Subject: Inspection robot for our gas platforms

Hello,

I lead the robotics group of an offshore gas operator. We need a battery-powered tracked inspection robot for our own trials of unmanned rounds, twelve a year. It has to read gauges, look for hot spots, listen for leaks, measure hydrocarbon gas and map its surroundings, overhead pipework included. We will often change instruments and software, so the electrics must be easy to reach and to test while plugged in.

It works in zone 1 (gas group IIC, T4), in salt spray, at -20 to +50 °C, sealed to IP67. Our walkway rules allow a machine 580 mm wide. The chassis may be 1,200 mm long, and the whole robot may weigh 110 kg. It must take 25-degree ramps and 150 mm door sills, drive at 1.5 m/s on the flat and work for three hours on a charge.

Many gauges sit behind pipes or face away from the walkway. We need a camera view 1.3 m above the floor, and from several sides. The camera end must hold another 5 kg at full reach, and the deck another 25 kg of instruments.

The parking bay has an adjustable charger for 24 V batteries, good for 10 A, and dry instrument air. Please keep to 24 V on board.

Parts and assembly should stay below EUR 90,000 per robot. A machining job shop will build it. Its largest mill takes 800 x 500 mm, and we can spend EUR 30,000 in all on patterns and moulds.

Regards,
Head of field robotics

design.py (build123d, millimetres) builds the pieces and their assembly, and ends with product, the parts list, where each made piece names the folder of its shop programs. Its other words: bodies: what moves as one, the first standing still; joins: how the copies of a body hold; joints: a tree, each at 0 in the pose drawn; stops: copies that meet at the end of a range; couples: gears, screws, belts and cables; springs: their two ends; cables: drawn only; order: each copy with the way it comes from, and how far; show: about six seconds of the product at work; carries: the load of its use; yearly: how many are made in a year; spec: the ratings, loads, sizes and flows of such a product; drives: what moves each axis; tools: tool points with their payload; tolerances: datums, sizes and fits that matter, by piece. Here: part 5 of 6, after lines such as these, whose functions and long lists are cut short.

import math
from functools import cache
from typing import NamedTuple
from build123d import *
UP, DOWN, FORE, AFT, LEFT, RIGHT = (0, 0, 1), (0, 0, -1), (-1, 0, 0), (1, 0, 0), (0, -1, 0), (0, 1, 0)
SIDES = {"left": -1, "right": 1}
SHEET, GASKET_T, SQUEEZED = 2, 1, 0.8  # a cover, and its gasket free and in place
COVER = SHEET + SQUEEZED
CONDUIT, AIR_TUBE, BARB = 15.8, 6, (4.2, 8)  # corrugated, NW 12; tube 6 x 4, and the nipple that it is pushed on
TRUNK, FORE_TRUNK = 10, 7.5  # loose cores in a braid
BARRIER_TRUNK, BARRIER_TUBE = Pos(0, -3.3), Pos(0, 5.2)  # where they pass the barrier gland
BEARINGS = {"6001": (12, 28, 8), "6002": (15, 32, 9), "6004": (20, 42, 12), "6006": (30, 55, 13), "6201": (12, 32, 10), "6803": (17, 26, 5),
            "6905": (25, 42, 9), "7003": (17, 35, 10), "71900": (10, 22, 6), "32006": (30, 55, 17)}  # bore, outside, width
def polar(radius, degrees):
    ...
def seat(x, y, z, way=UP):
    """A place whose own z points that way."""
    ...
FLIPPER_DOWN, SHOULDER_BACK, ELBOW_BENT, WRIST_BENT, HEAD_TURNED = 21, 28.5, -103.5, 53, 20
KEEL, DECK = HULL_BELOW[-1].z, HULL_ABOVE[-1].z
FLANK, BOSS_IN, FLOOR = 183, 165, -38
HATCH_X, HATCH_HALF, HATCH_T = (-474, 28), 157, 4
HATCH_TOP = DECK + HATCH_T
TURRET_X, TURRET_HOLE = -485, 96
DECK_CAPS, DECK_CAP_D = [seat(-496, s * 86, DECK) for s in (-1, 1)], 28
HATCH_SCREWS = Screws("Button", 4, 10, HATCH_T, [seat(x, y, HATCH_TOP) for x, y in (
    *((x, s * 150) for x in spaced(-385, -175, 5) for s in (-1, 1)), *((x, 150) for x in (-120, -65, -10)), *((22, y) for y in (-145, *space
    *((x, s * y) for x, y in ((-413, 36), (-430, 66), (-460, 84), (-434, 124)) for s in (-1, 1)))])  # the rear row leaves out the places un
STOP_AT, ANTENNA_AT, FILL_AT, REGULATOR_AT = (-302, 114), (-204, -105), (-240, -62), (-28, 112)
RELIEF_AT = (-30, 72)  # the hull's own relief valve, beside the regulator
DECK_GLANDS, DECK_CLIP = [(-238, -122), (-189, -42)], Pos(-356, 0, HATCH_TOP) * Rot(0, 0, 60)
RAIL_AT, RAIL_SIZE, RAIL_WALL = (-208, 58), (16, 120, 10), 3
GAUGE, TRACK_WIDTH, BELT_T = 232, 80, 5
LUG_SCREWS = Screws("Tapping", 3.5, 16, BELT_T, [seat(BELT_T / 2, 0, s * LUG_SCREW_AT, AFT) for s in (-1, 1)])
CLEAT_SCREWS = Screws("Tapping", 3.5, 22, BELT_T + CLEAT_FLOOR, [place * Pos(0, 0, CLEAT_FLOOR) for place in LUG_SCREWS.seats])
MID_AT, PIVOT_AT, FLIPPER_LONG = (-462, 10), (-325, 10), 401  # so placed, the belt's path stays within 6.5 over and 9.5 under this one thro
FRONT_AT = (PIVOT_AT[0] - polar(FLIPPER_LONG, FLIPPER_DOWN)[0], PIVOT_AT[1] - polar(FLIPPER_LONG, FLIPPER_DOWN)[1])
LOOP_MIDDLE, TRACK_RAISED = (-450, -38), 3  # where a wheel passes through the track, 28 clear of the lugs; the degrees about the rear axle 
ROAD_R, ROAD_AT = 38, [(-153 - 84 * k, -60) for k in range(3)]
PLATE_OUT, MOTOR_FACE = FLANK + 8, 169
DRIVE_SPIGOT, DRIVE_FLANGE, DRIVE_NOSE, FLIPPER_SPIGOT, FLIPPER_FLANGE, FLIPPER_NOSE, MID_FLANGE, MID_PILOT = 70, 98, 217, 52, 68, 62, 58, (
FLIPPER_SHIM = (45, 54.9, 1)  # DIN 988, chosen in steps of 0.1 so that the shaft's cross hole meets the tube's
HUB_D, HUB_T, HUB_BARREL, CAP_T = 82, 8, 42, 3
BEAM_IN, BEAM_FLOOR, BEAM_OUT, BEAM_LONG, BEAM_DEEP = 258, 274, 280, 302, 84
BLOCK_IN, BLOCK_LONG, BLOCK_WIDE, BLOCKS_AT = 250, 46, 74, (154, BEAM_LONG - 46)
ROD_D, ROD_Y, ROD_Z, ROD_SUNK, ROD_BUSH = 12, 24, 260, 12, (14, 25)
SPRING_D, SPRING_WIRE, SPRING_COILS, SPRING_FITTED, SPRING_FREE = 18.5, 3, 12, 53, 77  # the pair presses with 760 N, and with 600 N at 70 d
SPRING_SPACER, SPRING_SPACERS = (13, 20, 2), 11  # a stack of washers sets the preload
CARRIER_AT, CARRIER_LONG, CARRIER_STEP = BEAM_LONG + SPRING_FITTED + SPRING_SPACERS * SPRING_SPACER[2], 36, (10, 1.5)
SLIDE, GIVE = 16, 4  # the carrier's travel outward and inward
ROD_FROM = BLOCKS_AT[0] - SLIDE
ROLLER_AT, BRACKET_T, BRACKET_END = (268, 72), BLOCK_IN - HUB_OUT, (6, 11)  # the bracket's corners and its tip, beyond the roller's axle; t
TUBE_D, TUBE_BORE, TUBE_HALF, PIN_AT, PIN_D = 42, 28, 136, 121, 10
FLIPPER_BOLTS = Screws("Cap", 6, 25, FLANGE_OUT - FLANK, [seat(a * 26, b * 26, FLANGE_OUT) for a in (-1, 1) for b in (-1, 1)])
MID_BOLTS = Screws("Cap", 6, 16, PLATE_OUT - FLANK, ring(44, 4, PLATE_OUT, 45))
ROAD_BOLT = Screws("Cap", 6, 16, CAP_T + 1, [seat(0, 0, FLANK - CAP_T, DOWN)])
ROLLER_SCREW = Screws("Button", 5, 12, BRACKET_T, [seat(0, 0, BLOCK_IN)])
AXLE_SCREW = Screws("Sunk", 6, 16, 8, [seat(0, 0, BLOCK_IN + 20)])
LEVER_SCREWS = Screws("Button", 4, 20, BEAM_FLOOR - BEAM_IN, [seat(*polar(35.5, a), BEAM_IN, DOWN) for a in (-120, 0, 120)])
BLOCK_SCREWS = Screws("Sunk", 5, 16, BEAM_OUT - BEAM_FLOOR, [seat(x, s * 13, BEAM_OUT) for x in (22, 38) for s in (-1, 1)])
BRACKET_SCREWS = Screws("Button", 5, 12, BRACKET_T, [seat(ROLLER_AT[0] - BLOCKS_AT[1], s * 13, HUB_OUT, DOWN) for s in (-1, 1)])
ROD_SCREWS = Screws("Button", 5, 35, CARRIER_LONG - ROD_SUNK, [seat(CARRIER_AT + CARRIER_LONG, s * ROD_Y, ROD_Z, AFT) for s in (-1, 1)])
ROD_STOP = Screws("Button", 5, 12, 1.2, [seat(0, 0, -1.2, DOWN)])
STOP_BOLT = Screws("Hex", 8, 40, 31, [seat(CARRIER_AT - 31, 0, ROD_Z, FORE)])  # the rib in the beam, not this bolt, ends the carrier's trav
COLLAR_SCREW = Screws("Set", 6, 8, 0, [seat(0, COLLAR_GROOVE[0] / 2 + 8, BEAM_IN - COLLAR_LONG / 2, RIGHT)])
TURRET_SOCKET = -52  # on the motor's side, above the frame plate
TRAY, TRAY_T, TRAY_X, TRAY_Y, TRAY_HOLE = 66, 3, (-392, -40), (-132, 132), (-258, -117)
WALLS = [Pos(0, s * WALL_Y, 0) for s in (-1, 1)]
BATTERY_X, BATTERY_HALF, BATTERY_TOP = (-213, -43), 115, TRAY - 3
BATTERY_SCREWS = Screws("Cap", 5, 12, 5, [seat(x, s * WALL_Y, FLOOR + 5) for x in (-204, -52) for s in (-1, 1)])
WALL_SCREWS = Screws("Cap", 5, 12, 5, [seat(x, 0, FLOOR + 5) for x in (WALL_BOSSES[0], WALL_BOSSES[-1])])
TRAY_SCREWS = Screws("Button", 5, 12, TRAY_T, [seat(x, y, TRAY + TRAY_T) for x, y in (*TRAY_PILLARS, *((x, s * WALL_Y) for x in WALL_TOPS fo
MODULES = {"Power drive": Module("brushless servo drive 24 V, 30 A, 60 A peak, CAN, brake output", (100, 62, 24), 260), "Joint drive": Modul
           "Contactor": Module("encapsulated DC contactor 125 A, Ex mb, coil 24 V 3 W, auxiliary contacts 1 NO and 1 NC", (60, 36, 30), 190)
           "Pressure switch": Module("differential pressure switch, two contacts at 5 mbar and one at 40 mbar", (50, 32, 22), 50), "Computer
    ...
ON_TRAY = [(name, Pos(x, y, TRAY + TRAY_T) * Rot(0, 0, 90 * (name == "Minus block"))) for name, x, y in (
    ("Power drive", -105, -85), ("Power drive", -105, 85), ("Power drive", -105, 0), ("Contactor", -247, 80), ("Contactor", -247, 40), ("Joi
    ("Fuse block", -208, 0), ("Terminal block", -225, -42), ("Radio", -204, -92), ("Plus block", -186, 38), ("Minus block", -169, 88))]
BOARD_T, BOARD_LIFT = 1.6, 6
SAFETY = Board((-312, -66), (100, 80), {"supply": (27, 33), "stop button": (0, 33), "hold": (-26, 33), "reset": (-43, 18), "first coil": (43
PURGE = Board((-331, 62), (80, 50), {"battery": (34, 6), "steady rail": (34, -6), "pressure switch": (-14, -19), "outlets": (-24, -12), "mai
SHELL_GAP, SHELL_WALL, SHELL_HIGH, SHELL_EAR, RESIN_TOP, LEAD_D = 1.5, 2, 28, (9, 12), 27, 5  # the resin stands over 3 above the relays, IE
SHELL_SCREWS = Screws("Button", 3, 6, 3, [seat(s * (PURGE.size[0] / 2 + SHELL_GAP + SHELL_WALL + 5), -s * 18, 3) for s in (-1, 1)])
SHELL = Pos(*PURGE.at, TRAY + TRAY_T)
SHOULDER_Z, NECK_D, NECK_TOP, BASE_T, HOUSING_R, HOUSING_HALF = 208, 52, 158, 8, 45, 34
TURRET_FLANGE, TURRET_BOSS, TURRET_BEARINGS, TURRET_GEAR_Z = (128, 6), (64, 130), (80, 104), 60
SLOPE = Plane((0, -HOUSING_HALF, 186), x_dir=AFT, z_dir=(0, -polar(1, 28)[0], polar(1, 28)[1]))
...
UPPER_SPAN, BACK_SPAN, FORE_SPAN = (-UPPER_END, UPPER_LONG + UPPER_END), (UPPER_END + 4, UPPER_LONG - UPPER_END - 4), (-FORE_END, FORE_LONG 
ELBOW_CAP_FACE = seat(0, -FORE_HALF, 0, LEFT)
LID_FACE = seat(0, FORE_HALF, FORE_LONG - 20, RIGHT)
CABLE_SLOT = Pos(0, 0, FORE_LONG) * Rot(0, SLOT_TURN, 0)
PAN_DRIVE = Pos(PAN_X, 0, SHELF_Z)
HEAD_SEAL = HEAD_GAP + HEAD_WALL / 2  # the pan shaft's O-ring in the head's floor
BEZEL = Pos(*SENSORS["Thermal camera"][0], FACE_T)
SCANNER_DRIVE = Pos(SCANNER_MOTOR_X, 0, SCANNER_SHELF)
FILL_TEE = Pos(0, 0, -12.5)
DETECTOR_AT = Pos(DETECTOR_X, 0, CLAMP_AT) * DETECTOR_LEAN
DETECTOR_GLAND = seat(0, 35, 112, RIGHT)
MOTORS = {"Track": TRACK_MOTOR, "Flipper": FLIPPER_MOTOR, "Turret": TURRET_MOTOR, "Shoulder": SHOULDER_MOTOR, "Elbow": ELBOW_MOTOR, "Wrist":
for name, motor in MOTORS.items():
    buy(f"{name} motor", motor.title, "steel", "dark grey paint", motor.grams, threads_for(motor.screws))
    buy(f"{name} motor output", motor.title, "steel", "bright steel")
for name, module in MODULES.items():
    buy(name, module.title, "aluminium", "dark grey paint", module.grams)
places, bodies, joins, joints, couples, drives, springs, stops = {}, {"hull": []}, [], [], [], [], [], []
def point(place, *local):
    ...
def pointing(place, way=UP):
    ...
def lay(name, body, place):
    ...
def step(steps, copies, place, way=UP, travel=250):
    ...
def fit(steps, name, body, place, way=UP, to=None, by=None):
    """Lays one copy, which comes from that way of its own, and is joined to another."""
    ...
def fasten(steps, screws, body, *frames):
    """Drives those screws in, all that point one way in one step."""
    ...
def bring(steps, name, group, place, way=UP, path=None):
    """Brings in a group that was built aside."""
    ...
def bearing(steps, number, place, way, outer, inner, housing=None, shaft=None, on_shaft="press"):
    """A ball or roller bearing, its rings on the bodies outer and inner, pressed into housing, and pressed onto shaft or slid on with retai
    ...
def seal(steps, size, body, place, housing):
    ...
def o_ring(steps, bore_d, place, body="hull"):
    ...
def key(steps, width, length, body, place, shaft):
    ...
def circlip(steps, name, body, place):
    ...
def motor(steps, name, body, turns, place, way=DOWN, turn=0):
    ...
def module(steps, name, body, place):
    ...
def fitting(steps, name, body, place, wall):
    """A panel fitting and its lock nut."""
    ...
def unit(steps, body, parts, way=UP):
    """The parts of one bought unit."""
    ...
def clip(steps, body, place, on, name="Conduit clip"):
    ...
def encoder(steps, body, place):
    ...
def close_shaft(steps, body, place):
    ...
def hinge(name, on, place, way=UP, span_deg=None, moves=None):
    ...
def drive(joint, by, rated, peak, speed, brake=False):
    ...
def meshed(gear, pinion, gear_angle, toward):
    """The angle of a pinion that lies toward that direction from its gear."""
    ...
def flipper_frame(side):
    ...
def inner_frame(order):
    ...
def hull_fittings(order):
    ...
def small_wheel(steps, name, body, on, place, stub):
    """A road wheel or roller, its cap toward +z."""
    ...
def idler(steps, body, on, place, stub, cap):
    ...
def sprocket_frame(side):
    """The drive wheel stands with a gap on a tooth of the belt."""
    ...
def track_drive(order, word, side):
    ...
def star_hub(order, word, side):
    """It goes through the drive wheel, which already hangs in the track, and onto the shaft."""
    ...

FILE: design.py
def flipper(order, word, side):
    """It goes on after the track, a screw clamp holding its carrier in: its shaft enters the cross tube as the carrier takes the front wheel's axle."""
    place, slide, steps, guide = flipper_frame(side), f"{word} carrier", [], []
    carrier = fit(guide, "Carrier", slide, place)
    fit(guide, "Lock nut", slide, place * seat(CARRIER_AT, 0, ROD_Z, FORE))
    fasten(guide, STOP_BOLT, slide, place)
    rods = [place * seat(ROD_FROM, y, ROD_Z, AFT) for y in both(ROD_Y)]
    for rod in rods:
        fit(guide, "Guide rod", slide, rod, DOWN)
    fasten(guide, ROD_SCREWS, slide, place)
    for rod in rods:
        coil = rod * Pos(0, 0, BEAM_LONG - ROD_FROM)
        for k in reversed(range(SPRING_SPACERS)):
            fit(guide, "Spring spacer", slide, coil * Pos(0, 0, SPRING_FITTED + k * SPRING_SPACER[2]), DOWN)
        springs.append({"copy": fit(guide, "Track spring", "flippers", coil, DOWN), "from": ["flippers", point(coil)], "to": [slide, point(coil, 0, 0, SPRING_FITTED)]})
    blocks = []
    for x in BLOCKS_AT[::-1]:
        group = []
        blocks.append(fit(group, "Guide block", "flippers", place * Pos(x, 0, 0)))
        for y in both(ROD_Y):
            fit(group, "Rod bush", "flippers", place * seat(x + BLOCK_LONG - ROD_BUSH[1] - 1, y, ROD_Z, AFT), UP, blocks[-1], "press")
        bring(guide, f"{word} block {len(blocks)}", group, place, FORE)
    for rod in rods:
        washer = fit(guide, "Rod washer", slide, rod * Pos(0, 0, -ROD_STOP.grip), DOWN)
        rod_stop = fasten(guide, ROD_STOP, slide, rod)[0]
    beam = fit(steps, "Flipper beam", "flippers", place)
    fit(steps, "Lever", "flippers", place)
    fasten(steps, LEVER_SCREWS, "flippers", place)
    bring(steps, f"{word} tensioner", guide, place, DOWN)
    fasten(steps, BLOCK_SCREWS, "flippers", *(place * Pos(x, 0, 0) for x in BLOCKS_AT))
    fit(steps, "Flipper shaft", "flippers", place)
    fit(steps, "Flipper collar", "flippers", place, DOWN)
    fasten(steps, COLLAR_SCREW, "flippers", place)
    bring(order, f"{word} flipper", steps, place)
    fasten(order, AXLE_SCREW, slide, place * Pos(FLIPPER_LONG, 0, 0))
    pin, long = ("Long pin", 55) if side > 0 else ("Short pin", 40)
    fit(order, pin, "flippers", place * seat(0, -side * long / 2, PIN_AT, (0, side, 0)), UP, "Cross tube-1", "press")
    stops.extend([{"joint": f"{word} tensioner", "at": -GIVE, "between": [rod_stop, beam]}, {"joint": f"{word} tensioner", "at": SLIDE, "between": [washer, blocks[1]]}])


def flipper_roller(order, word, side):
    """It comes from the hull's side, over the inner row of lugs, and is let down between the rows."""
    place, group = flipper_frame(side), []
    roller, bracket = place * Pos(ROLLER_AT[0], -side * ROLLER_AT[1], 0), place * Pos(ROLLER_AT[0], 0, 0) * Rot(0, 0, 180 * (side > 0))
    fit(group, "Roller bracket", "flippers", bracket)
    stub = fit(group, "Roller axle", "flippers", roller, DOWN)
    fasten(group, ROLLER_SCREW, "flippers", roller)
    small_wheel(group, "Flipper roller", f"{word} roller", "flippers", roller * FRONT_CAP, stub)
    bring(order, f"{word} roller bracket", group, bracket, path=[(0, -12, 0), (0, 0, -65), (0, 250, 0)])
    fasten(order, BRACKET_SCREWS, "flippers", place * Pos(BLOCKS_AT[1], 0, 0))


def front_wheel(steps, word, side):
    """The wheel with its axle goes into the middle of the loop, and from there forward between the lugs."""
    slide, front, group = f"{word} carrier", flipper_frame(side) * Pos(FLIPPER_LONG, 0, 0), []
    joints.append({"name": f"{word} tensioner", "type": "slide", "on": "flippers", "moves": slide, "at": point(front, 0, 0, ROD_Z), "axis": pointing(front, AFT), "range": [-GIVE, SLIDE]})
    stub = fit(group, "Front axle", slide, front)
    rim = idler(group, f"{word} front wheel", slide, front, stub, front * FRONT_CAP)
    bring(steps, f"{word} front axle", group, HULL, path=[(LOOP_MIDDLE[0] - FRONT_AT[0], 0, LOOP_MIDDLE[1] - FRONT_AT[1]), (0, side * 150, 0)])
    return rim


def track(order, word, side):
    """The belt with its lugs and cleats. 
    Drive wheel, off its shaft, and front wheel, on its axle, are put into it on the bench. So it goes on slack, nose up until its lugs clear the middle wheel."""
    steps, place = [], HULL * Pos(0, side * GAUGE, 0) * Rot(90, 0, 0)
    sprocket = fit(steps, "Drive wheel", f"{word} drive", sprocket_frame(side))
    belt, stations = lay("Track", "hull", place), [place * station for station in belt_stations()]
    steps.append({"put": [belt], "in_place": "wound"})  # the bare belt is laid round the loose wheel
    for lug in (station * place for station in stations for place in LUG_PLACES):
        steps.append({"put": [lay("Track lug", "hull", lug)], "path": [pointing(lug, move) for move in ((0, -BELT_T - 1, 0), (TRACK_WIDTH, 0, 0))]})
    bars = [fit(steps, "Cleat bar", "hull", station * CLEAT_PLACE) for station in stations[::2]]
    fasten(steps, CLEAT_SCREWS, "hull", *stations[::2])
    fasten(steps, LUG_SCREWS, "hull", *stations[1::2])
    for station, bar in zip(stations[::2], bars):
        fit(steps, "Track cleat", "hull", station * CLEAT_PLACE, UP, bar, "glue")
    rim = front_wheel(steps, word, side)
    bring(order, f"{word} track", steps, HULL * axle(side))
    order[-1]["turn"] = {"at": point(HULL), "axis": list(RIGHT), "angle": TRACK_RAISED}
    return belt, sprocket, rim

def running_gear(order, word, side):
    steps, pivot, middle = [], HULL * axle(side, PIVOT_AT), HULL * axle(side, MID_AT)
    fit(steps, "Side plate", "hull", HULL * Pos(0, PLATE_OUT if side > 0 else -FLANK, 0) * Rot(90, 0, 0))
    for k, centre in enumerate(ROAD_AT):
        place = HULL * axle(side, centre)
        stub = fit(steps, "Road axle", "hull", place)
        fit(steps, "Axle cap", "hull", place * Pos(0, 0, FLANK - CAP_T), DOWN)
        fasten(steps, ROAD_BOLT, "hull", place)
        if centre != ROAD_AT[-1]:  # the last wheel goes on after the flipper cartridge and its bolts
            small_wheel(steps, "Road wheel", f"{word} road wheel {k + 1}", "hull", place, stub)
    bring(order, f"{word} side plate", steps, pivot)
    steps = []
    cartridge = fit(steps, "Flipper cartridge", "hull", pivot)
    fit(steps, "Flipper shim", "hull", pivot * Pos(0, 0, FLIPPER_BEARING - FLIPPER_SHIM[2]))
    bearing(steps, "6006", pivot * Pos(0, 0, FLIPPER_BEARING), UP, "hull", "flippers", cartridge, f"Flipper shaft-{(side + 3) // 2}")
    seal(steps, (35, 55, 7), "hull", pivot * Pos(0, 0, FLIPPER_SEAL), cartridge)
    o_ring(steps, FLIPPER_SPIGOT, pivot * Pos(0, 0, FLANK - 6))
    bring(order, f"{word} flipper cartridge", steps, pivot)
    fasten(order, FLIPPER_BOLTS, "hull", pivot)
    small_wheel(order, "Road wheel", f"{word} road wheel 3", "hull", place, stub)
    track_drive(order, word, side)
    stub = fit(order, "Mid axle", "hull", middle)
    fasten(order, MID_BOLTS, "hull", middle)
    mid = idler(order, f"{word} mid wheel", "hull", middle, stub, middle)
    belt, sprocket, front = track(order, word, side)
    for build in (star_hub, flipper, flipper_roller):
        build(order, word, side)
    couples.extend({"follows": f"{word} {which} wheel", "drive": f"{word} drive", "between": [rim, sprocket], "belt": belt} for which, rim in (("mid", mid), ("front", front)))


def electrics(order):
    fit(order, "Battery", "hull", HULL)
    fasten(order, BATTERY_SCREWS, "hull", HULL)
    for wall in WALLS:
        fit(order, "Tray wall", "hull", HULL * wall)
    fasten(order, WALL_SCREWS.on(*WALLS), "hull", HULL)
    steps = []
    fit(steps, "Tray", "hull", HULL)
    fit(steps, "Grommet", "hull", HULL * Pos(*TRAY_HOLE, TRAY + TRAY_T))
    for name, place in ON_TRAY:
        module(steps, name, "hull", HULL * place)
    for spot in SAFETY.holes:
        fit(steps, "Board spacer", "hull", HULL * SAFETY.place * Pos(*spot, -BOARD_LIFT))
    fit(steps, "Safety board", "hull", HULL * SAFETY.place)
    fasten(steps, SAFETY.screws, "hull", HULL)
    potted = []
    cast_in = [fit(potted, name, "hull", HULL * place) for name, place in (("Potting shell", SHELL), ("Purge board", PURGE.place))]
    resin = lay("Potting", "hull", HULL * SHELL)
    potted.append({"put": [resin], "in_place": "poured"})
    joins.extend([resin, copy, "glue"] for copy in cast_in)
    bring(steps, "purge unit", potted, HULL)
    fasten(steps, SHELL_SCREWS, "hull", HULL * SHELL)
    bring(order, "tray", steps, HULL)
    fasten(order, TRAY_SCREWS, "hull", HULL)


def arm_shaft(steps, body, face, on):
    for place in JOINT_DOWELS:
        fit(steps, "Joint dowel", body, face * place * Pos(0, 0, -JOINT_DOWEL[1] - 0.5), UP, on, "press")
    fit(steps, "Joint spacer", body, face)
    shaft = fit(steps, "Arm shaft", body, face)
    fasten(steps, JOINT_SCREWS, body, face)
    return shaft


def turret(order):
    steps, flange = [], []
    shaft = fit(steps, "Turret shaft", "turret", TURRET)
    fit(steps, "Turret base", "turret", TURRET)
    fasten(steps, NECK_SCREWS, "turret", TURRET)
    block = fit(steps, "Turret housing", "turret", TURRET)
    fasten(steps, BASE_SCREWS, "turret", TURRET)
    cover = fit(steps, "Turret cover", "turret", TURRET * SLOPE.location)
    fasten(steps, ARCH_SCREWS, "turret", TURRET * SLOPE.location)
    clips["turret"] = clip(steps, "turret", TURRET * SLOPE.location * Pos(4, 28, SHEET), cover)
    housing = fit(flange, "Turret flange", "hull", TURRET)
    for back, tight_on in ((seat(0, 0, TURRET_BEARINGS[0] + BEARINGS["32006"][2], DOWN), None), (seat(0, 0, TURRET_BEARINGS[1]), shaft)):
        bearing(flange, "32006", TURRET * back, UP, "hull", "turret", housing, tight_on)
    joins.append(["Bearing 32006 inner-1", shaft, "glue"])  # medium retaining compound, which sets after the preload is given and keeps the sliding cone from creeping
    seal(flange, (38, 55, 7), "hull", TURRET * Pos(0, 0, TURRET_SEAL), housing)
    o_ring(flange, TURRET_HOLE, TURRET * Pos(0, 0, DECK - 6))
    bring(steps, "turret flange", flange, TURRET, DOWN)
    key(steps, 6, 18, "turret", TURRET * TURRET_KEY, shaft)
    fit(steps, "Turret gear", "turret", TURRET, DOWN, shaft, "glue")  # keyed, with retaining compound
    close_shaft(steps, "turret", TURRET * seat(0, 0, TURRET_GEAR_Z, DOWN))
    bring(order, "turret", steps, TURRET)
    fasten(order, TURRET_BOLTS, "hull", TURRET)
    clips["shoulder"] = clip(order, "turret", TURRET * SHOULDER_CLIP, block)
    hinge("turret", "hull", TURRET * Pos(0, 0, DECK), span_deg=both(170))


def joint_plate(steps, joint, side, name, body, link, ends):
    """A side plate with the bearings of its joints; ends lists each joint's place, the body that its shaft belongs to, and that shaft."""
    plate = fit(steps, name, body, link)
    number = joint.right_bearing if side > 0 else joint.left_bearing
    for end, turns, shaft in ends:
        bearing(steps, number, end * seat(0, joint.between[side > 0], 0, (0, side, 0)), DOWN, body, turns, plate, shaft)
        if side < 0:
            seal(steps, joint.seal, body, end * seat(0, joint.seal[2] - joint.half, 0, LEFT), plate)
    return plate


def worm_drive(steps, joint, name, size, body, end, wheel_place, turns, shaft, angle, names):
    """Worm and wheel are meshed on the bench, and go onto the right plate with their blocks, dowels and motor; angle is the wheel's, about y of end."""
    (block, mount, tip), wheel, mounted = names, [], []
    hub = fit(wheel, f"{size} wheel hub", turns, wheel_place, UP, shaft, "glue")  # retaining compound fills the hexagon's play
    key(wheel, *joint.wheel_key, turns, wheel_place * wheel_key(joint), hub)
    wheel_copy = fit(wheel, f"{size} worm wheel", turns, wheel_place, DOWN, hub, "press")
    group, spins, turn = [], f"{name.lower()} worm", -joint.teeth * angle
    axis = end * worm_axis(joint) * Rot(0, 0, turn)
    worm_copy = fit(group, f"{size} worm", spins, axis)
    bring(group, f"{name.lower()} wheel", wheel, end, AFT)
    wide, blocks = BEARINGS[joint.worm_bearing][2], {}
    for z, way, holder in ((-joint.end_at - wide, DOWN, tip), (joint.block_at, UP, block)):
        outer, _ = bearing(group, joint.worm_bearing, axis * Pos(0, 0, z), way, body, spins, None, worm_copy)
        blocks[holder] = fit(group, holder, body, end, way, outer, "press")
    blocks[mount] = fit(mounted, mount, body, end)
    parts = motor(mounted, name, body, spins, end * worm_motor(joint), turn=-turn)
    bring(group, f"{name.lower()} motor", mounted, end)
    for holder, copy in blocks.items():
        for place in DOWELS[holder]:
            fit(group, f"{size} dowel", body, end * place * Pos(0, 0, DOWEL_PROUD - DOWEL_LONG), UP, copy, "press")
    bring(steps, f"{name.lower()} drive", group, wheel_place, DOWN)
    hinge(spins, body, axis)
    couples.append({"follows": spins, "drive": name.lower(), "ratio": joint.teeth, "between": [worm_copy, wheel_copy]})
    return parts


def covered(steps, name, gasket, body, place, screws, glands=(), gland="Short gland"):
    """A gasket, and over it a cover with its fittings already in it."""
    group = []
    fit(steps, gasket, body, place, pointing(screws.seats[0]))
    cover = fit(group if glands else steps, name, body, place, pointing(screws.seats[0]))
    for spot, fitted in zip(glands, gland if isinstance(gland, list) else [gland] * len(glands)):
        fitting(group, fitted, body, place * spot, SHEET)
    if glands:
        bring(steps, name.lower(), group, place * screws.seats[0])
    fasten(steps, screws, body, place)
    return cover


def upper_arm(order):
    steps, left, body = [], [], "upper arm"
    arm_shaft(order, "turret", TURRET * SHOULDER_FACE, "Turret housing-1")
    shoulder, elbow = (UPPER * end for end in UPPER_ENDS)
    ends = [(UPPER, "turret", "Arm shaft-1"), (UPPER * Pos(0, 0, UPPER_LONG), "forearm", "Arm shaft-2")]
    plate = joint_plate(steps, BIG, 1, "Upper arm right", body, UPPER, ends)
    for end, *_ in ends:
        fit(steps, "Cable sleeve", body, end * seat(0, BIG.between[1], 0, RIGHT) * ENCODER_LEAD, UP, plate, "glue")
    parts = worm_drive(steps, BIG, "Shoulder", "Arm", body, shoulder, TURRET * seat(0, UPPER_Y, SHOULDER_Z, RIGHT), *ends[0][1:], -SHOULDER_BACK, ARM_BLOCKS)
    drive("shoulder", parts, 180, 250, 20, True)  # 16 N m x 25 x 0.47
    parts = worm_drive(steps, BIG, "Elbow", "Arm", body, elbow, FOREARM * seat(0, UPPER_Y - FORE_Y, 0, RIGHT), *ends[1][1:], -ELBOW_BENT, ARM_BLOCKS)
    drive("elbow", parts, 65, 120, 30, True)  # 6 N m x 25 x 0.47
    group = []
    fit(group, "Arm rib", body, UPPER)
    for place in RIB_DRIVES:
        module(group, "Joint drive", body, UPPER * place)
    module(group, "Arm fuse block", body, UPPER * ARM_FUSES)
    bring(steps, "upper arm rib", group, UPPER, LEFT)
    for end in (shoulder, elbow):
        fit(steps, "Arm step", body, end, AFT)
    sides = {1: plate, -1: joint_plate(left, BIG, -1, "Upper arm left", body, UPPER, ends)}
    bring(steps, "upper arm left", left, UPPER, LEFT)
    for screws in (END_SCREWS, INNER_SCREWS, STEP_SCREWS, MOUNT_SCREWS):
        fasten(steps, screws, body, shoulder, elbow)
    fasten(steps, RIB_SCREWS, body, UPPER)
    back = covered(steps, "Arm back cover", "Arm back gasket", body, UPPER, BACK_SCREWS, [BACK_GLAND])
    covered(steps, "Shoulder cover", "Knuckle gasket", body, shoulder, KNUCKLE_SCREWS)
    knuckle = covered(steps, "Elbow cover", "Knuckle gasket", body, elbow, KNUCKLE_SCREWS, KNUCKLE_GLANDS, ["Short gland", "Barrier gland"])
    pad = fit(steps, "Arm pad", body, UPPER, LEFT, sides[-1], "glue")
    clips["pad"] = clip(steps, body, UPPER * PAD_CLIP, pad)
    for side, plate in sides.items():
        for z, way in zip(UPPER_SPAN, (DOWN, UP)):
            fit(steps, "Arm bumper", body, UPPER * seat(0, side * UPPER_EDGE, z, way), UP, plate, "glue")
    clip(steps, body, UPPER * seat(-44, -UPPER_HALF, 54, LEFT), sides[-1], "Tie mount")
    clip(steps, body, elbow * seat(UPPER_REAR + COVER, 0, 14, AFT), knuckle, "Tie mount")
    clip(steps, body, UPPER * seat(COVER, -22, 250, AFT), back, "Tie mount")
    bring(order, body, steps, UPPER, RIGHT)
    close_joint(order, UPPER, "turret")
    hinge("shoulder", "turret", UPPER, RIGHT, (-42 - SHOULDER_BACK, 108 - SHOULDER_BACK), body)  # it leans past level only over the nose; the controller keeps it off the deck


def upper_arm_front(order):
    """The front stays open until both shafts are in, so that each worm can be turned until its hub's hexagon meets the shaft's."""
    group, body = [], "upper arm"
    front = covered(order, "Arm front cover", "Arm front gasket", body, UPPER, FRONT_SCREWS, [FRONT_PLUG], "Arm plug")
    for name, z, turn in (("arm low", 14, 20), ("arm high", 310, -10)):
        clips[name] = clip(order, body, UPPER * seat(UPPER_FRONT - COVER, -20, z, FORE) * Rot(0, 0, turn), front)
    bar, place = UPPER * seat(COVER, 0, CLAMP_AT, AFT) * Rot(0, 0, 90), UPPER * DETECTOR_AT
    unit(group, body, [("Detector body", place), ("Splash guard", place), ("Detector cap", place), *(("Status light", place * Rot(0, 0, 90 * k + 45)) for k in range(4))])
    fit(group, "Short gland", body, place * DETECTOR_GLAND)
    fit(group, "Clamp bar", body, bar, DOWN)
    fasten(group, DETECTOR_SCREWS, body, bar)
    bring(order, "gas detector", group, UPPER, path=[(30, 0, -10), (0, 300, 0)])
    fit(order, "Clamp bar", body, UPPER * seat(UPPER_FRONT - COVER, 0, CLAMP_AT, FORE) * Rot(0, 0, 90))
    fasten(order, CLAMP_BOLTS, body, UPPER)
    for bolt in CLAMP_BOLTS.seats:
        fit(order, "Clamp nut", body, UPPER * bolt * seat(0, 0, -CLAMP_BOLTS.grip, DOWN))


def close_joint(order, end, turns):
    close_shaft(order, turns, end * seat(0, BIG.between[1] + BEARINGS[BIG.right_bearing][2], 0, RIGHT))
    steps, skin = [], end * seat(0, UPPER_HALF, 0, RIGHT)
    fit(order, "Dome gasket", "upper arm", skin)
    fit(steps, "Encoder dome", "upper arm", skin)
    encoder(steps, "upper arm", end * joint_encoder(BIG) * Rot(0, 0, 180))
    bring(order, f"{turns} encoder", steps, skin)
    fasten(order, DOME_SCREWS, "upper arm", skin)


def forearm(order):
    steps, left, body, end = [], [], "forearm", FOREARM * WRIST_END
    ends = [(FOREARM * Pos(0, 0, FORE_LONG), "wrist box", "Wrist shaft-1")]
    plate = joint_plate(steps, SMALL, 1, "Forearm right", body, FOREARM, ends)
    parts = worm_drive(steps, SMALL, "Wrist", "Wrist", body, end, WRIST * seat(0, FORE_Y - WRIST_Y, 0, RIGHT), *ends[0][1:], -WRIST_BENT, WRIST_BLOCKS)
    drive("wrist", parts, 13, 24, 45, True)  # 1.2 N m x 26 x 0.45
    group = []
    fit(group, "Forearm rib", body, FOREARM)
    module(group, "Joint drive", body, FOREARM * FORE_DRIVE)
    bring(steps, "forearm rib", group, FOREARM, LEFT)
    fit(steps, "Forearm end", body, FOREARM, LEFT)
    joint_plate(left, SMALL, -1, "Forearm left", body, FOREARM, ends)
    bring(steps, "forearm left", left, FOREARM, LEFT)
    fasten(steps, FORE_END_SCREWS, body, FOREARM, end)
    fasten(steps, FORE_RIB_SCREWS, body, FOREARM)
    for screws in (WRIST_BLOCK_SCREWS, WRIST_MOUNT_SCREWS):
        fasten(steps, screws, body, end)
    fit(steps, "Tip bumper", body, end * seat(0, 0, -FORE_END, DOWN), UP, "Forearm tip-1", "glue")
    covered(steps, "Forearm bottom cover", "Forearm gasket", body, FOREARM * FORE_FACES[1], FORE_SCREWS, [FORE_GLAND])
    covered(steps, "Elbow cap", "Elbow gasket", body, FOREARM * ELBOW_CAP_FACE, ELBOW_CAP_SCREWS)
    arm_shaft(steps, body, FOREARM * FOREARM_FACE, plate)
    bring(order, body, steps, FOREARM, LEFT)
    close_joint(order, UPPER * Pos(0, 0, UPPER_LONG), body)
    hinge("elbow", "upper arm", FOREARM, RIGHT, (-180 - ELBOW_BENT, -5 - ELBOW_BENT), body)


def spindle_housing(steps, name, body, turns, place, shaft, on_shaft):
    group = []
    housing = fit(group, "Spindle housing", body, place)
    for z, way in ((SPINDLE_FOOT, DOWN), (SPINDLE_SHOULDER - BEARINGS["6803"][2], UP)):
        bearing(group, "6803", place * Pos(0, 0, z), way, body, turns, housing, shaft, on_shaft)
    seal(group, (20, 26, 4), body, place * Pos(0, 0, SPINDLE_TOP - 4), housing)
    o_ring(group, SPINDLE_D, place * Pos(0, 0, SPINDLE_SEAL), body)
    bring(steps, f"{name} spindle", group, place)
    fasten(steps, SPINDLE_SCREWS, body, place)


def wrist(order):
    steps, shelf, body = [], [], "wrist box"
    housing = fit(steps, "Wrist box", body, WRIST)
    fit(shelf, "Pan shelf", body, WRIST)
    parts = motor(shelf, "Pan", body, "head", WRIST * PAN_DRIVE, turn=HEAD_TURNED)
    bring(steps, "pan drive", shelf, WRIST, AFT)
    fasten(steps, SHELF_SCREWS, body, WRIST)
    fasten(steps, ROOF_SCREWS, body, WRIST)
    spindle_housing(steps, "pan", body, "head", PAN, "Pan shaft-1", "press")
    fit(steps, "Pan collar", "head", PAN, AFT)
    fit(steps, "Pan shaft", "head", PAN * Rot(0, 0, HEAD_TURNED))
    fasten(steps, RING_SET_SCREW, "head", PAN)
    o_ring(steps, 20, PAN * Pos(0, 0, HEAD_SEAL), "head")
    covered(steps, "Wrist front cover", "Wrist gasket", body, WRIST * WRIST_FACES[0], WRIST_SCREWS)
    covered(steps, "Wrist back cover", "Wrist gasket", body, WRIST * WRIST_FACES[1], WRIST_SCREWS, [WRIST_GLAND])
    fit(steps, "Wrist shaft", body, WRIST * WRIST_FACE, UP, housing, "glue")  # flange sealant
    fasten(steps, WRIST_BOLTS, body, WRIST * WRIST_FACE)
    bring(order, body, steps, WRIST, LEFT)
    circlip(order, "Circlip", body, FOREARM * seat(0, SMALL.between[1] + BEARINGS[SMALL.right_bearing][2], FORE_LONG, RIGHT))
    covered(order, "Forearm top cover", "Forearm gasket", "forearm", FOREARM, FORE_SCREWS)  # after the shaft, whose way into the hub is watched from here
    covered(order, "Cable lid", "Lid gasket", "forearm", FOREARM * LID_FACE, LID_SCREWS)
    hinge("wrist", "forearm", WRIST, RIGHT, (-100 - WRIST_BENT, 100 - WRIST_BENT), body)
    hinge("pan", body, PAN, UP, (-260 - HEAD_TURNED, 80 - HEAD_TURNED), "head")  # with the wrist bent far back, the controller keeps the head and its gland off the forearm
    drive("pan", parts, 4, 6, 60)


def head(order):
    steps, face, body, place = [], [], "head", HEAD * FACE
    frame = fit(steps, "Head frame", body, HEAD)
    hub = HEAD * Pos(0, 0, HEAD_WALL)
    flange = lay("Spindle hub", body, hub)
    steps.append({"put": [flange], "path": [pointing(HEAD, move) for move in ((0, 0, 1), (-120, 0, 0))]})
    joins.append([flange, frame, "glue"])  # flange sealant
    fasten(steps, HEAD_HUB_SCREWS, body, HEAD)
    module(steps, "Head switch", body, HEAD * HEAD_SWITCH)
    steps.append({"put": [lay("Outlet monitor", body, HEAD * HEAD_MONITOR)], "from": pointing(HEAD, AFT), "travel": 120})
    fasten(steps, MODULES["Outlet monitor"].screws, body, HEAD * HEAD_MONITOR)
    fit(steps, "Gland", body, HEAD * HEAD_GLAND)
    steps.append({"put": [lay("Gland nut", body, HEAD * HEAD_GLAND * seat(0, 0, -HEAD_WALL, DOWN))], "path": [pointing(HEAD, move) for move in ((0, 0, 8), (120, 0, 0))]})
    plate = fit(face, "Face plate", body, place)
    for name, (centre, *_) in SENSORS.items():
        fit(face, f"{name} window", body, place * Pos(*centre), UP, plate, "glue")
    fit(face, "Thermal bezel", body, place * BEZEL)
    for name in (*SENSORS, *SLOTS):
        fit(face, name, body, place, DOWN, plate if name in SLOTS else None, "glue")  # lamp and microphone are bedded in sealant in their slots
        fasten(face, sensor_screws(name), body, place)
    bring(steps, "face", face, place)
    joins.append([plate, frame, "glue"])  # bedded in sealant; the sensors come out through the side covers
    fasten(steps, FACE_SCREWS, body, place)
    fit(steps, "Head outlet", body, place * HEAD_OUTLET.seats[0])
    clip(steps, body, HEAD * seat(-30, 8, 0, DOWN), frame, "Tie mount")
    fit(steps, "Face bumper", body, place * Pos(0, 0, FACE_T), UP, frame, "glue")
    bring(order, body, steps, HEAD)
    circlip(order, "Spindle circlip", body, hub * Pos(0, 0, SPINDLE_HUB[3]))
    fasten(order, HUB_SET_SCREW, body, hub)
    covers = [covered(order, "Head cover", "Head gasket", body, HEAD * side, HEAD_SCREWS) for side in HEAD_FACES]
    fit(order, "Side bumper", body, HEAD * HEAD_FACES[0] * Rot(0, 0, 180) * Pos(0, 0, COVER), UP, covers[0], "glue")


def scanner_head(steps):
    """Base, hub and shaft are bedded in sealant, and the hood stands under the hull's pressure."""
    group, body = [], "scanner"
    base, hub = fit(group, "Scanner base", body, HOOD), HOOD * Pos(0, 0, SCANNER_BASE_T)
    flange = fit(group, "Spindle hub", body, hub, UP, base, "glue")
    fasten(group, HOOD_HUB_SCREWS, body, HOOD)
    shaft = fit(group, "Scanner shaft", body, SPINNER, DOWN, flange, "glue")
    fit(group, "Scanner collar", body, SPINNER, DOWN, shaft, "glue")
    circlip(group, "Spindle circlip", body, hub * Pos(0, 0, SPINDLE_HUB[3]))
    fasten(group, HUB_SET_SCREW, body, hub)
    module(group, "Outlet monitor", body, HOOD * HOOD_MONITOR)
    hood = fit(group, "Scanner hood", body, HOOD, UP, base, "glue")
    fasten(group, HOOD_SCREWS, body, HOOD)
    for place in SCANNERS:
        fit(group, "Scanner gasket", body, HOOD * place)
        unit(group, body, [(name, HOOD * place * Pos(0, 0, SQUEEZED)) for name in ("Laser scanner", "Scanner window", "Scanner crown")])
        fasten(group, SCANNER_SCREWS, body, HOOD * place)
    fit(group, "Hood plug", body, HOOD * HOOD_PLUG, UP, hood, "glue")
    bring(steps, body, group, HOOD)

def rear_box(steps):
    top, shelf = [], []
    fit(top, "Box top", "hull", BOX)
    spindle_housing(top, "scanner", "hull", "scanner", SPINNER, "Scanner shaft-1", "glue")
    scanner_head(top)
    gear = fit(top, "Scanner gear", "scanner", SPINNER, DOWN)
    fit(top, "Magnet", "scanner", SPINNER * Pos(*INDEX_AT, SCANNER_TEETH_Z[0]), DOWN, gear, "glue")
    fasten(top, RING_SET_SCREW, "scanner", SPINNER)
    for spot in SCANNER_POSTS:
        fit(top, "Post", "hull", SPINNER * Pos(*spot, -BOX_LID), DOWN)
    fit(shelf, "Scanner shelf", "hull", SPINNER)
    turn = meshed(SCANNER_GEAR, SCANNER_PINION, 0, 180)
    parts, place = motor(shelf, "Scanner", "hull", "scanner pinion", SPINNER * SCANNER_DRIVE, turn=turn), SPINNER * Pos(SCANNER_MOTOR_X, 0, 0) * Rot(0, 0, turn)
    pinion = fit(shelf, "Scanner pinion", "scanner pinion", place)
    fasten(shelf, PINION_SET_SCREW, "scanner pinion", place)
    step(shelf, [lay("Slip ring", "hull", SPINNER), lay("Slip ring rotor", "scanner", SPINNER)], SPINNER, DOWN)
    joins.append(["Slip ring rotor-1", "Scanner shaft-1", "glue"])
    fasten(shelf, SLIP_RING_SCREWS, "hull", SPINNER)
    fit(shelf, "Index switch", "hull", SPINNER * INDEX_THREAD.seats[0])
    bring(top, "scanner drive", shelf, SPINNER, DOWN)
    fasten(top, POST_SCREWS, "hull", SPINNER)
    fit(steps, "Box floor", "hull", BOX)
    fasten(steps, BOX_FEET, "hull", BOX)
    for name, spot in IN_BOX:
        module(steps, name, "hull", BOX * spot)
    for turn in (0, 180):
        fit(steps, "Box side", "hull", BOX * Rot(0, 0, turn), RIGHT)
    bring(steps, "box top", top, BOX)
    fasten(steps, BOX_SIDE_SCREWS, "hull", BOX)
    covered(steps, "Box front cover", "Box gasket", "hull", BOX * BOX_FACES[0], BOX_SCREWS, [BOX_GLAND])
    covered(steps, "Box back cover", "Box gasket", "hull", BOX * BOX_FACES[1], BOX_SCREWS, [BOX_VALVE, BOX_SOCKET], ["Relief valve", "Charging socket"])
    hinge("scanner", "hull", SPINNER)
    hinge("scanner pinion", "hull", place)
    drive("scanner", parts, 0.9, 1.5, 264)
    couples.append({"follows": "scanner pinion", "drive": "scanner", "ratio": -SCANNER_GEAR.teeth / SCANNER_PINION.teeth, "between": [pinion, gear]})


def hatch(order):
    steps, on_deck = [], lambda spot: HULL * Pos(*spot, HATCH_TOP)
    lid = fit(steps, "Hatch", "hull", HULL)
    rear_box(steps)
    for name, spot in (("Fill valve", FILL_AT), ("Regulator", REGULATOR_AT), ("Relief valve", RELIEF_AT), *(("Gland", spot) for spot in DECK_GLANDS)):
        fitting(steps, name, "hull", on_deck(spot), HATCH_T)
    parts = unit(steps, "hull", [(f"Antenna {part}", on_deck(ANTENNA_AT)) for part in ("foot", "sleeve", "rod", "tip")])
    joins.extend([*pair, "glue"] for pair in zip(parts[1:], parts[2:]))  # as the antenna is sold
    fit(steps, "Gland nut", "hull", on_deck(ANTENNA_AT) * seat(0, 0, -HATCH_T, DOWN))
    fit(steps, "Stop collar", "hull", on_deck(STOP_AT), UP, lid, "glue")  # bedded in sealant
    button = on_deck(STOP_AT) * Pos(0, 0, 2)
    unit(steps, "hull", [("Stop button", button), ("Stop button head", button)])
    fit(steps, "Stop button nut", "hull", on_deck(STOP_AT) * seat(0, 0, -HATCH_T, DOWN))
    fit(steps, "Stop button contacts", "hull", button, DOWN)
    fit(steps, "Deck rail", "hull", on_deck(RAIL_AT), UP, lid, "glue")
    clips["deck"] = clip(steps, "hull", HULL * DECK_CLIP, lid)
    fit(order, "Hatch seal", "hull", HULL)
    bring(order, "hatch", steps, HULL)
    fasten(order, HATCH_SCREWS, "hull", HULL)


def brackets(order):
    for place in BRACKETS:
        fit(order, "Guard bracket", "hull", HULL * place, AFT)
        fasten(order, BRACKET_BOLTS, "hull", HULL * place)
        fit(order, "Rub strip", "hull", HULL * place * STRUT)
        fasten(order, STRIP_SCREWS, "hull", HULL * place * STRUT)
    cradle = fit(order, "Bottle cradle", "hull", HULL)
    fasten(order, CRADLE_SCREWS.on(*BRACKETS), "hull", HULL)
    bottle = fit(order, "Gas bottle", "hull", HULL * seat(CRADLE_X, 0, BOTTLE_Z, RIGHT), LEFT)
    for y in (-76, -18):
        strap = lay("Bottle strap", "hull", HULL * Pos(CRADLE_X, y, BOTTLE_Z))
        order.append({"put": [strap], "in_place": "tied"})
        joins.extend([strap, held, "clamp"] for held in (bottle, cradle))


def guard(order):
    steps = []
    shell = fit(steps, "Guard", "hull", HULL)
    for name, y, way in (("Guard left end", -GUARD_HALF, UP), ("Guard right end", GUARD_HALF + GUARD_END_T, DOWN)):
        fit(steps, name, "hull", HULL * Pos(0, y, 0) * Rot(90, 0, 0), way, shell, "weld")  # TIG
    bring(order, "guard", steps, HULL, path=[(6, 0, 24), (0, 0, 70), (300, 0, 0)])
    fasten(order, GUARD_SCREWS.on(*BRACKETS), "hull", HULL)


order, clips = [], {}
fit(order, "Hull", "hull", HULL)
inner_frame(order)
hull_fittings(order)
for word, side in SIDES.items():
    running_gear(order, word, side)
for build in (electrics, turret, brackets, hatch, guard, upper_arm, forearm, upper_arm_front, wrist, head):
    build(order)


# ---------------------------------------------------------------- cables


def cable(d, finish, *legs):
    """Runs smoothly through its legs: lists of body, place and, where it is fixed, the way in which the cable runs there."""
    spots = [spot for one in legs for spot in one]
    runs = [(b.position - a.position).normalized() for (_, a, _), (_, b, _) in zip(spots, spots[1:])]
    ways = [[round(v, 3) for v in (before + after).normalized()] for before, after in zip(runs[:1] + runs, runs + runs[-1:])]
    return {"d": d, "finish": finish, "through": [[body, point(place), fixed or way] for (body, place, fixed), way in zip(spots, ways)]}


def leg(body, frame, *points):
    return [(body, frame * Pos(spot), None) for spot in points]


def along(body, place, first, last):
    """A straight leg on the axis of a gland or socket."""
    return [(body, place * Pos(0, 0, z), pointing(place, UP if last > first else DOWN)) for z in (first, last)]


def through(body, name, way):
    return along(body, clips[name] * seat(0, 0, 0, way), -7, 7)


def plug(body, name, place, x=0, d=5, row=1):
    """A leg that ends on a module's row of sockets."""
    _, width, high = MODULES[name].size
    return leg(body, place, (x, row * (width / 2 - 6.5), high + d / 2))


def on_tray(k, x=0, d=5, row=1):
    name, place = ON_TRAY[k]
    return plug("hull", name, HULL * place, x, d, row)


def on_board(board, name):
    return leg("hull", HULL * board.place, (*board.plugs[name], BOARD_T + 3))


def from_resin(name):
    """One of the purge board's soldered leads."""
    return along("hull", HULL * PURGE.place * Pos(*PURGE.plugs[name], BOARD_T), 0, RESIN_TOP - BOARD_LIFT - BOARD_T)


def from_battery(x, y):
    return along("hull", HULL * Pos(x, y, 0), BATTERY_TOP - 4, TRAY + TRAY_T)


def in_hull(*points):
    return leg("hull", HULL, *points)


def in_box(*points):
    return leg("hull", BOX, *points)


def on_turret(*points):
    return leg("turret", TURRET, *points)


def in_arm(*points):
    return leg("upper arm", UPPER, *points)


def in_forearm(*points):
    return leg("forearm", FOREARM, *points)


def in_wrist(*points):
    return leg("wrist box", WRIST, *points)


def in_head(*points):
    return leg("head", HEAD, *points)


def in_hood(*points):
    return leg("scanner", HOOD, *points)


def arm_plug(k, x=0, d=5):
    return plug("upper arm", "Joint drive", UPPER * RIB_DRIVES[k], x, d)


def arm_fuse(x, d, row):
    return plug("upper arm", "Arm fuse block", UPPER * ARM_FUSES, x, d, row)


def fore_plug(x=0, d=5):
    return plug("forearm", "Joint drive", FOREARM * FORE_DRIVE, x, d)


def through_wrist():
    """From the forearm out through its slot, under the lid, and through the hollow shaft into the wrist box."""
    slot, down = FOREARM * CABLE_SLOT, pointing(FOREARM, LEFT)
    bend = leg("forearm", slot, (-1, 18, -60), (0, 31, -42), (0, 39, -24), (0, 34, -8))
    return [*bend, ("forearm", slot * Pos(0, 18, 0), down), ("wrist box", slot * Pos(0, WRIST_Y - FORE_Y + WRIST_HALF - WRIST_THICK_WALL, 0), down)]


def head_plug(x, d=3):
    return plug("head", "Head switch", HEAD * HEAD_SWITCH, x, d)


def through_block(x, y):
    """Down the upper arm, through a slot of the elbow's bearing block."""
    return along("upper arm", UPPER * Pos(x, y, UPPER_LONG - BIG.block_at), 0, -BLOCK_T)


def up_the_shaft(k):
    """One of five leads from the slip ring's rotor into the hood."""
    return along("scanner", SPINNER * Pos(*polar(2.6, 72 * k)), SCANNER_END + 4, SCANNER_GAP + 22)


def off_nipple(body, place):
    return along(body, place, 0, BARB[1])


def onto_nipple(body, place):
    return along(body, place, BARB[1], 0)


def motor_plug(body, name, place):
    return along(body, place, -MOTORS[name].length - 2, -MOTORS[name].length + 7)


RED, BLUE, ORANGE, GREY, GREEN, SHEATH = "red rubber", "blue rubber", "orange rubber", "grey rubber", "green rubber", "#2b2b2d rubber"
LEFT_DRIVE, RIGHT_DRIVE, FLIPPER_AMP, FIRST_CONTACTOR, SECOND_CONTACTOR, TURRET_AMP, INERTIAL, PRESSURE, FUSES, TERMINALS, RADIO, PLUS, MINUS = range(len(ON_TRAY))
box_way, arm_way = (HULL * Pos(*spot, HATCH_TOP) for spot in DECK_GLANDS)
box_gland, wrist_gland, head_gland = BOX * BOX_FACES[0] * BOX_GLAND, WRIST * WRIST_FACES[1] * WRIST_GLAND, HEAD * HEAD_GLAND
elbow_out, elbow_in = (UPPER * UPPER_ENDS[1] * gland for gland in KNUCKLE_GLANDS)
fore_in = FOREARM * FORE_FACES[1] * FORE_GLAND
detector_gland, back_gland = UPPER * DETECTOR_AT * DETECTOR_GLAND, UPPER * BACK_GLAND
fill_tee = HULL * Pos(*FILL_AT, HATCH_TOP) * FILL_TEE
computer, box_block = (("hull", name, BOX * place) for name, place in IN_BOX)

# The arm's conduit has 410 between deck and turret. Its loop lies on the deck under the arm's knuckle, and winds round the neck; the controller lets the arm lean 12 degrees forward at most while its corner is over it
# It has 250 over the shoulder, and the elbow's conduit 410. A clip holds it flat on the upper arm's pad, 3 clear of the folding forearm.
conduits = [
    (along("hull", box_way, 0, 22), in_hull((-237, -125, 182), (-210, -126, 207)), along("hull", box_gland, 22, 0)),
    (along("hull", arm_way, 0, 22), in_hull((-204, -38, 176), (-250, -28, 170), (-308, -18, 136)), through("hull", "deck", RIGHT), in_hull((-388, 48, 125), (-412, 102, 125), (-450, 110, 125), (-468, 76, 126)), on_turret((32, 36, 131), (46, -4, 131), (40, -42, 136), (15, -54, 166)),
     through("turret", "turret", RIGHT), on_turret((8, -14, 254), (30, 0, 272), (54, 10, 250), (64, 22, 204), (56, 40, 170), (16, 46, 159)), through("turret", "shoulder", RIGHT), on_turret((-69, 32, 155), (-101, 5, 149), (-136, 16, 165), (-130, 50, 210)),
     through("upper arm", "arm low", LEFT), in_arm((-109, -8, 160)), through("upper arm", "arm high", LEFT),
     in_arm((-117, -34, 350), (-104, -54, 380), (-66, -55, 405)), through("upper arm", "pad", LEFT), in_arm((28, -55, 436), (63, -55, 460), (86, -52, 497), (94, -38, 542)), along("upper arm", elbow_in, 22, 2)),
    (along("upper arm", elbow_out, 0, 22), in_arm((97, 38, 574), (120, 81, 562), (134, 87, 518), (133, 37, 491), (119, -44, 490)), in_forearm((-103, 12, -60), (-94, 7, -26)), along("forearm", fore_in, 22, 0)),
    (along("wrist box", wrist_gland, 0, 22), in_wrist((120, 14, -64), (135, 17, -42), (123, 21, -14), (102, 26, 8)), leg("head", PAN, (30, 32, 25), (-14, 34, 30), (-36, 2, 30), (-18, -32, 29), (30, -44, 6), (62, -42, -2)),
     along("head", head_gland, 24, 0)),
    (along("upper arm", detector_gland, 0, 22), in_arm((75, 88, 437), (80, 77, 350), (88, 38, 260), (64, 6, 220)), along("upper arm", back_gland, 22, 0)),
]

# Supply: the battery gives 25.2 V from two fused outlets, drives (100 A) and steady (10 A). Its charging inlet lies behind two blocking diodes, so the open socket is dead.
# Pressure: bottle, hose and regulator keep all at 10 mbar. Hull and box each have a 50 mbar relief valve. The pressure switch has its outside air from the deck's vent.
# Purge: two tubes take the fill valve's air to the hull's nose and tail. From the hull one way leads through box and hollow slip ring to the scanner hood, the other up the arm's conduit.
#   There the barrier gland lets it on only by a tube down to the shoulder, so it sweeps the upper arm from end to end, past both motors and drives, and then forearm, wrist and head.
#   Each way ends in an outlet monitor, in head and hood, with a 20 mbar valve, a flow contact and a 5 mbar contact. The terminal block chains like contacts in series with the hull's pressure switch.
#   The steady outlet feeds only the purge board, cast in resin with its fuse, relays and soldered leads. It reads the main switch and these contacts by intrinsically safe loops.
#   After 20 unbroken minutes with 40 mbar in the hull and 3 l/min at both outlets (five changes of the hull's 22 l, eight of the arm's 7 l) it closes two relays in series onto the steady rail.
#   Below 5 mbar in hull, head or hood, with a loop torn, or at the main switch, both open and all is dead, the contactors' coils too; after lost pressure the purge begins anew.
# The steady rail (6 A) feeds, by the fuse block, the safety board, computer and radio (5 A) and the gas detector (2 A). The safety board makes 12 V, limited to 5 A; cameras, lamps and scanners take 4.4 A of it.
# The drive rail follows two contactors in series to the plus block, on 16 mm2. From there each track drive has its own lead (40 A, 6 mm2), and so has the fuse block (50 A, 10 mm2).
#   The fuse block branches it to the flipper drive (25 A, 4 mm2), the arm (20 A, 2.5 mm2), the turret (10 A) and the scanner motor (1 A). Each power drive and the terminal block has its own return to the minus block.
# Stop: each contactor's coil lies in series with one contact of the stop button and with its own NO contact, so it stays open once it has dropped; without power all spring brakes shut.
# Track and flipper motors (27 A and 9 A, twice that at peak), their brakes and encoders: one power drive each, by an orange hybrid cable.
# Turret, shoulder, elbow and wrist motors (9 A at most), their brakes and encoders: one joint drive each, by an orange hybrid cable; the encoder boards by a grey one. The pan and scanner servos take the drive rail and CAN.
# The tray's terminal block joins the fused rails, 12 V, the common negative, CAN, Ethernet and the monitors' loops to two trunks, one to a conduit; their crimped contacts are housed in the plugs after threading.
#   The box's trunk ends on a second block, which serves computer, scanner motor, index switch, charging socket and, by the slip ring, the scanners and the hood's monitor.
#   The arm's trunk holds 2 x 2.5 mm2, 0.75 for 12 V, 0.5 for the detector, a CAN pair 2.4 across, Ethernet 3.5 and a screened Ex i quad 2.6: 38 mm2, a third of the conduit's bore. It ends on the arm's fuse block.
#   That block serves the shoulder's drive (15 A, 1.5 mm2), the elbow's (7.5 A, 1 mm2), the detector, and the forearm's trunk of 26 mm2: 24 V (5 A) and 12 V (2 A) on 0.5 mm2, their return on 0.75, CAN, Ethernet and the quad.
#   This branches to the wrist's drive, the pan servo and the head's monitor, and ends on the head's switch, which serves the five sensors.
# The radio on the tray is the switch for both trunks and the hull's two cameras; the inertial unit hangs on the CAN bus. There is no fan: the drives' heat leaves through the tray's walls into the hull, and through the links.
# Both trunks, the antenna's lead and the stop button's lie in loops on top of the other leads, so that the hatch lifts 200 with all plugged in; the air tubes lie loose and follow it.
wires = [
    (7, RED, from_battery(-202, 106), in_hull((-206, 104, 92), (-221, 97, 103)), on_tray(FIRST_CONTACTOR, 14, 7)),
    (7, RED, on_tray(FIRST_CONTACTOR, -14, 7), on_tray(SECOND_CONTACTOR, -14, 7)),
    (7, RED, on_tray(SECOND_CONTACTOR, 14, 7), in_hull((-217, 51, 103)), on_tray(PLUS, -13, 7)),
    (5, RED, on_tray(PLUS, 4), in_hull((-162, 64, 97), (-146, 84, 98)), on_tray(RIGHT_DRIVE, -27)),
    (5, RED, on_tray(PLUS, 13, 5, -1), in_hull((-155, 36, 95), (-130, 43, 95), (-98, 34, 96), (-85, 0, 100)), on_tray(LEFT_DRIVE, 16)),
    (6, RED, on_tray(PLUS, -4, 6, -1), in_hull((-196, 17, 94)), on_tray(FUSES, 4, 6)),
    (7, BLUE, from_battery(-198, 68), in_hull((-193, 74, 86), (-184, 86, 93)), on_tray(MINUS, 14, 7)),
    (5, BLUE, on_tray(MINUS, 14, 5, -1), in_hull((-153, 106, 96)), on_tray(RIGHT_DRIVE, -35)),
    (5, BLUE, on_tray(MINUS, 4, 5, -1), in_hull((-149, 83, 103), (-110, 57, 99), (-84, 29, 97), (-79, -10, 99)), on_tray(LEFT_DRIVE, 23)),
    (4, BLUE, on_tray(MINUS, -5, 4, -1), in_hull((-162, 67, 92), (-140, 42, 89), (-135, 36, 94)), on_tray(FLIPPER_AMP, -24, 4)),
    (5, BLUE, on_tray(MINUS, -14), in_hull((-176, 55, 100), (-177, 24, 97), (-180, -8, 92), (-195, -27, 92)), on_tray(TERMINALS, 22)),
    (4, RED, on_tray(FUSES, 21, 4), in_hull((-166, 13, 91), (-153, 17, 95)), on_tray(FLIPPER_AMP, -34, 4)),
    (6, RED, on_tray(FUSES, -8, 6, -1), in_hull((-219, -21, 92)), on_tray(TERMINALS, 4, 6)),
    (4, RED, from_battery(-190, 94), in_hull((-195, 84, 85), (-209, 56, 88), (-218, 26, 90), (-224, -8, 93)), on_tray(TERMINALS, -2, 4)),
    (LEAD_D, GREY, from_resin("battery"), in_hull((-292, 69, 105), (-283, 70, 108), (-240, 73, 107), (-214, 82, 100), (-203, 85, 87)), along("hull", HULL * Pos(-202, 84, 0), TRAY + TRAY_T, BATTERY_TOP - 4)),
    (LEAD_D, GREY, from_resin("steady rail"), in_hull((-295, 48, 108), (-286, 27, 106), (-270, 11, 94), (-246, 7, 91)), on_tray(FUSES, -20)),
    (5, GREY, on_tray(FUSES, -20, 5, -1), in_hull((-259, -23, 88), (-278, -27, 83)), on_board(SAFETY, "supply")),
    (4, GREY, from_resin("pressure switch"), in_hull((-347, 37, 104), (-348, 26, 102)), on_tray(PRESSURE, 8, 4)),
    (4, GREY, from_resin("outlets"), in_hull((-351, 45, 106), (-335, 26, 105), (-296, -6, 95), (-262, -26, 95)), on_tray(TERMINALS, -21, 4)),
    (3, GREY, from_resin("main switch"), in_hull((-373, 58, 105), (-387, 41, 93), (-399, 0, 96), (-432, -58, 88)), leg("hull", HULL * DECK_CAPS[0], (14, 4, -26), (1, 0, -13), (0, 0, -9))),
    (4, GREY, in_hull((STOP_AT[0] + 19, STOP_AT[1], 92), (-251, 128, 92), (-223, 124, 100), (-227, 103, 108), (-266, 93, 109), (-301, 77, 108), (-311, 30, 106), (-312, -6, 100)), on_board(SAFETY, "stop button")),
    (4, GREY, on_board(SAFETY, "hold"), in_hull((-330, -19, 85), (-316, -4, 89), (-289, 22, 96), (-270, 36, 102)), on_tray(SECOND_CONTACTOR, -6, 4)),
    (4, GREY, on_tray(SECOND_CONTACTOR, -6, 4), on_tray(FIRST_CONTACTOR, -6, 4)),
    (3, GREY, on_board(SAFETY, "reset"), in_hull((-358, -30, 88), (-330, -12, 104), (-278, 12, 105), (-254, 34, 104)), on_tray(SECOND_CONTACTOR, -1, 3)),
    (3, GREY, on_board(SAFETY, "reset"), in_hull((-344, -42, 92), (-290, -34, 97), (-254, -40, 97)), on_tray(TERMINALS, -15, 3)),
    (3, GREY, on_board(SAFETY, "first coil"), in_hull((-264, -33, 88), (-254, -1, 98), (-246, 24, 104), (-243, 66, 104)), on_tray(FIRST_CONTACTOR, 3, 3)),
    (3, GREY, on_board(SAFETY, "second coil"), in_hull((-264, -44, 84), (-252, -11, 97), (-240, 20, 104)), on_tray(SECOND_CONTACTOR, 7, 3)),
    (6, GREY, on_board(SAFETY, "12 V"), in_hull((-264, -74, 88), (-253, -62, 94)), on_tray(TERMINALS, -16, 6, -1)),
    (4, GREEN, on_tray(TERMINALS, 21, 4, -1), in_hull((-180, -59, 94), (-156, -61, 96)), on_tray(LEFT_DRIVE, -30, 4)),
    (4, GREEN, on_tray(LEFT_DRIVE, 29, 4), in_hull((-73, -20, 98)), on_tray(FLIPPER_AMP, 30, 4)),
    (4, GREEN, on_tray(FLIPPER_AMP, 35, 4), on_tray(RIGHT_DRIVE, 20, 4)),
    (5, GREY, on_tray(TERMINALS, -9), in_hull((-251, -11, 93), (-266, 7, 77), (-277, 50, 78), (-285, 90, 74), (-318, 97, 78), (-334, 109, 86)), on_tray(TURRET_AMP, 10)),
    (4, GREEN, on_tray(TURRET_AMP, 4, 4), in_hull((-342, 103, 95), (-335, 87, 101), (-324, 37, 101), (-313, 24, 91)), on_tray(INERTIAL, -6, 4)),
    (8, ORANGE, on_tray(LEFT_DRIVE, 36, 8), in_hull((-42, -46, 98), (-8, -21, 70), (0, -12, 41), (0, -11, 24))),
    (8, ORANGE, on_tray(RIGHT_DRIVE, 32, 8), in_hull((-45, 87, 98), (-12, 38, 74), (-1, 12, 40), (0, 11, 24))),
    (6, ORANGE, on_tray(FLIPPER_AMP, -12, 6), in_hull((-135, 8, 98), (-162, -12, 92), (-187, -22, 80), (-218, -19, 75), (-255, -25, 79), (-258, -64, 84), (-255, -95, 87), (-257, -112, 77), (*TRAY_HOLE, 62), (-259, -113, 46))),
    (5, ORANGE, on_tray(TURRET_AMP, -10), in_hull((-384, 114, 86), (-404, 96, 73), (-420, 71, 30), (-425, 52, -2)), along("hull", HULL * TURRET_DRIVE * seat(0, 0, TURRET_SOCKET, RIGHT), 34, 20)),
    (3, GREY, on_tray(TURRET_AMP, -4, 3), in_hull((-382, 102, 86), (-440, 66, 64), (-474, 34, 54), (-485, 12, 53))),
    (3, GREEN, in_hull((-549, -30, 29), (-516, -50, 24), (-450, -104, 46), (-396, -116, 72), (-310, -111, 74), (-274, -100, 90), (-248, -84, 96)), on_tray(RADIO, -26, 3)),
    (3, GREEN, in_hull((42, -50, 21), (29, -52, 28), (21, -68, 57), (-4, -104, 84), (-50, -122, 92), (-140, -122, 96), (-166, -98, 98)), on_tray(RADIO, 26, 3)),
    (3, SHEATH, along("hull", HULL * Pos(*ANTENNA_AT, HATCH_TOP), -8, -10), in_hull((-196, -106, 97), (-150, -110, 102), (-100, -106, 98), (-90, -90, 97), (-102, -74, 97), (-150, -69, 98), (-180, -72, 97)), on_tray(RADIO, 14, 3)),
    (5, GREEN, on_tray(RADIO, 0), in_hull((-209, -63, 96)), on_tray(TERMINALS, 12, 5, -1)),
    (8, GREY, along("hull", box_way, 0, -11), in_hull((-247, -124, 86), (-270, -128, 78), (-311, -125, 83), (-338, -99, 97), (-330, -67, 104), (-291, -49, 106), (-255, -46, 106)), on_tray(TERMINALS, -4, 8, -1)),
    (TRUNK, GREY, along("hull", arm_way, 0, -11), in_hull((-182, -43, 88), (-165, -45, 78), (-129, -46, 84), (-106, -33, 98), (-99, -7, 104), (-110, 12, 106), (-132, 18, 106), (-165, 1, 104), (-193, -16, 101)), on_tray(TERMINALS, 13, TRUNK)),
    (8, GREY, along("hull", box_gland, 0, -10), in_box((-50, -20, 89), (0, -28, 77), (30, -24, 52)), plug(*box_block, -18, 8)),
    (6, GREY, plug(*box_block, 18, 6), in_box((32, 30, 56), (17, 38, 67)), plug(*computer, 30, 6)),
    (5, GREEN, plug(*box_block), in_box((50, -1, 70)), along("hull", SPINNER * Pos(7, 0), SCANNER_SHELF - 36, SCANNER_SHELF - 25)),
    (4, ORANGE, plug(*box_block, -9, 4), in_box((27, -5, 59)), motor_plug("hull", "Scanner", SPINNER * SCANNER_DRIVE)),
    (2.5, GREY, plug(*box_block, 9, 2.5), in_box((38, 12, 80)), along("hull", SPINNER * INDEX_THREAD.seats[0], 22, 13)),
    (4, RED, along("hull", BOX * BOX_FACES[1] * BOX_SOCKET, -7, -12), in_box((55, 46, 137), (57, 42, 80)), plug(*box_block, 24, 4)),
    *((2.5, colour, up_the_shaft(k), along("scanner", HOOD * SCANNERS[scanner] * Pos(x, 0), -31, -20.5)) for k, colour, scanner, x in ((1, RED, 1, 6), (2, GREEN, 1, -6), (3, RED, 0, -6), (4, GREEN, 0, 6))),
    (2.5, GREY, up_the_shaft(0), in_hood((7, 1, 31), (19, 4, 33)), plug("scanner", "Outlet monitor", HOOD * HOOD_MONITOR, 6, 2.5)),
    (TRUNK, GREY, along("upper arm", elbow_in * BARRIER_TRUNK, 2, -8), in_arm((9, -21, 577), (-17, -22, 567), (-30, -24, 540)), through_block(-27, -25), in_arm((-21, -24, 452), (-16, -20, 400), (-22, -15, 340)), arm_fuse(14, TRUNK, -1)),
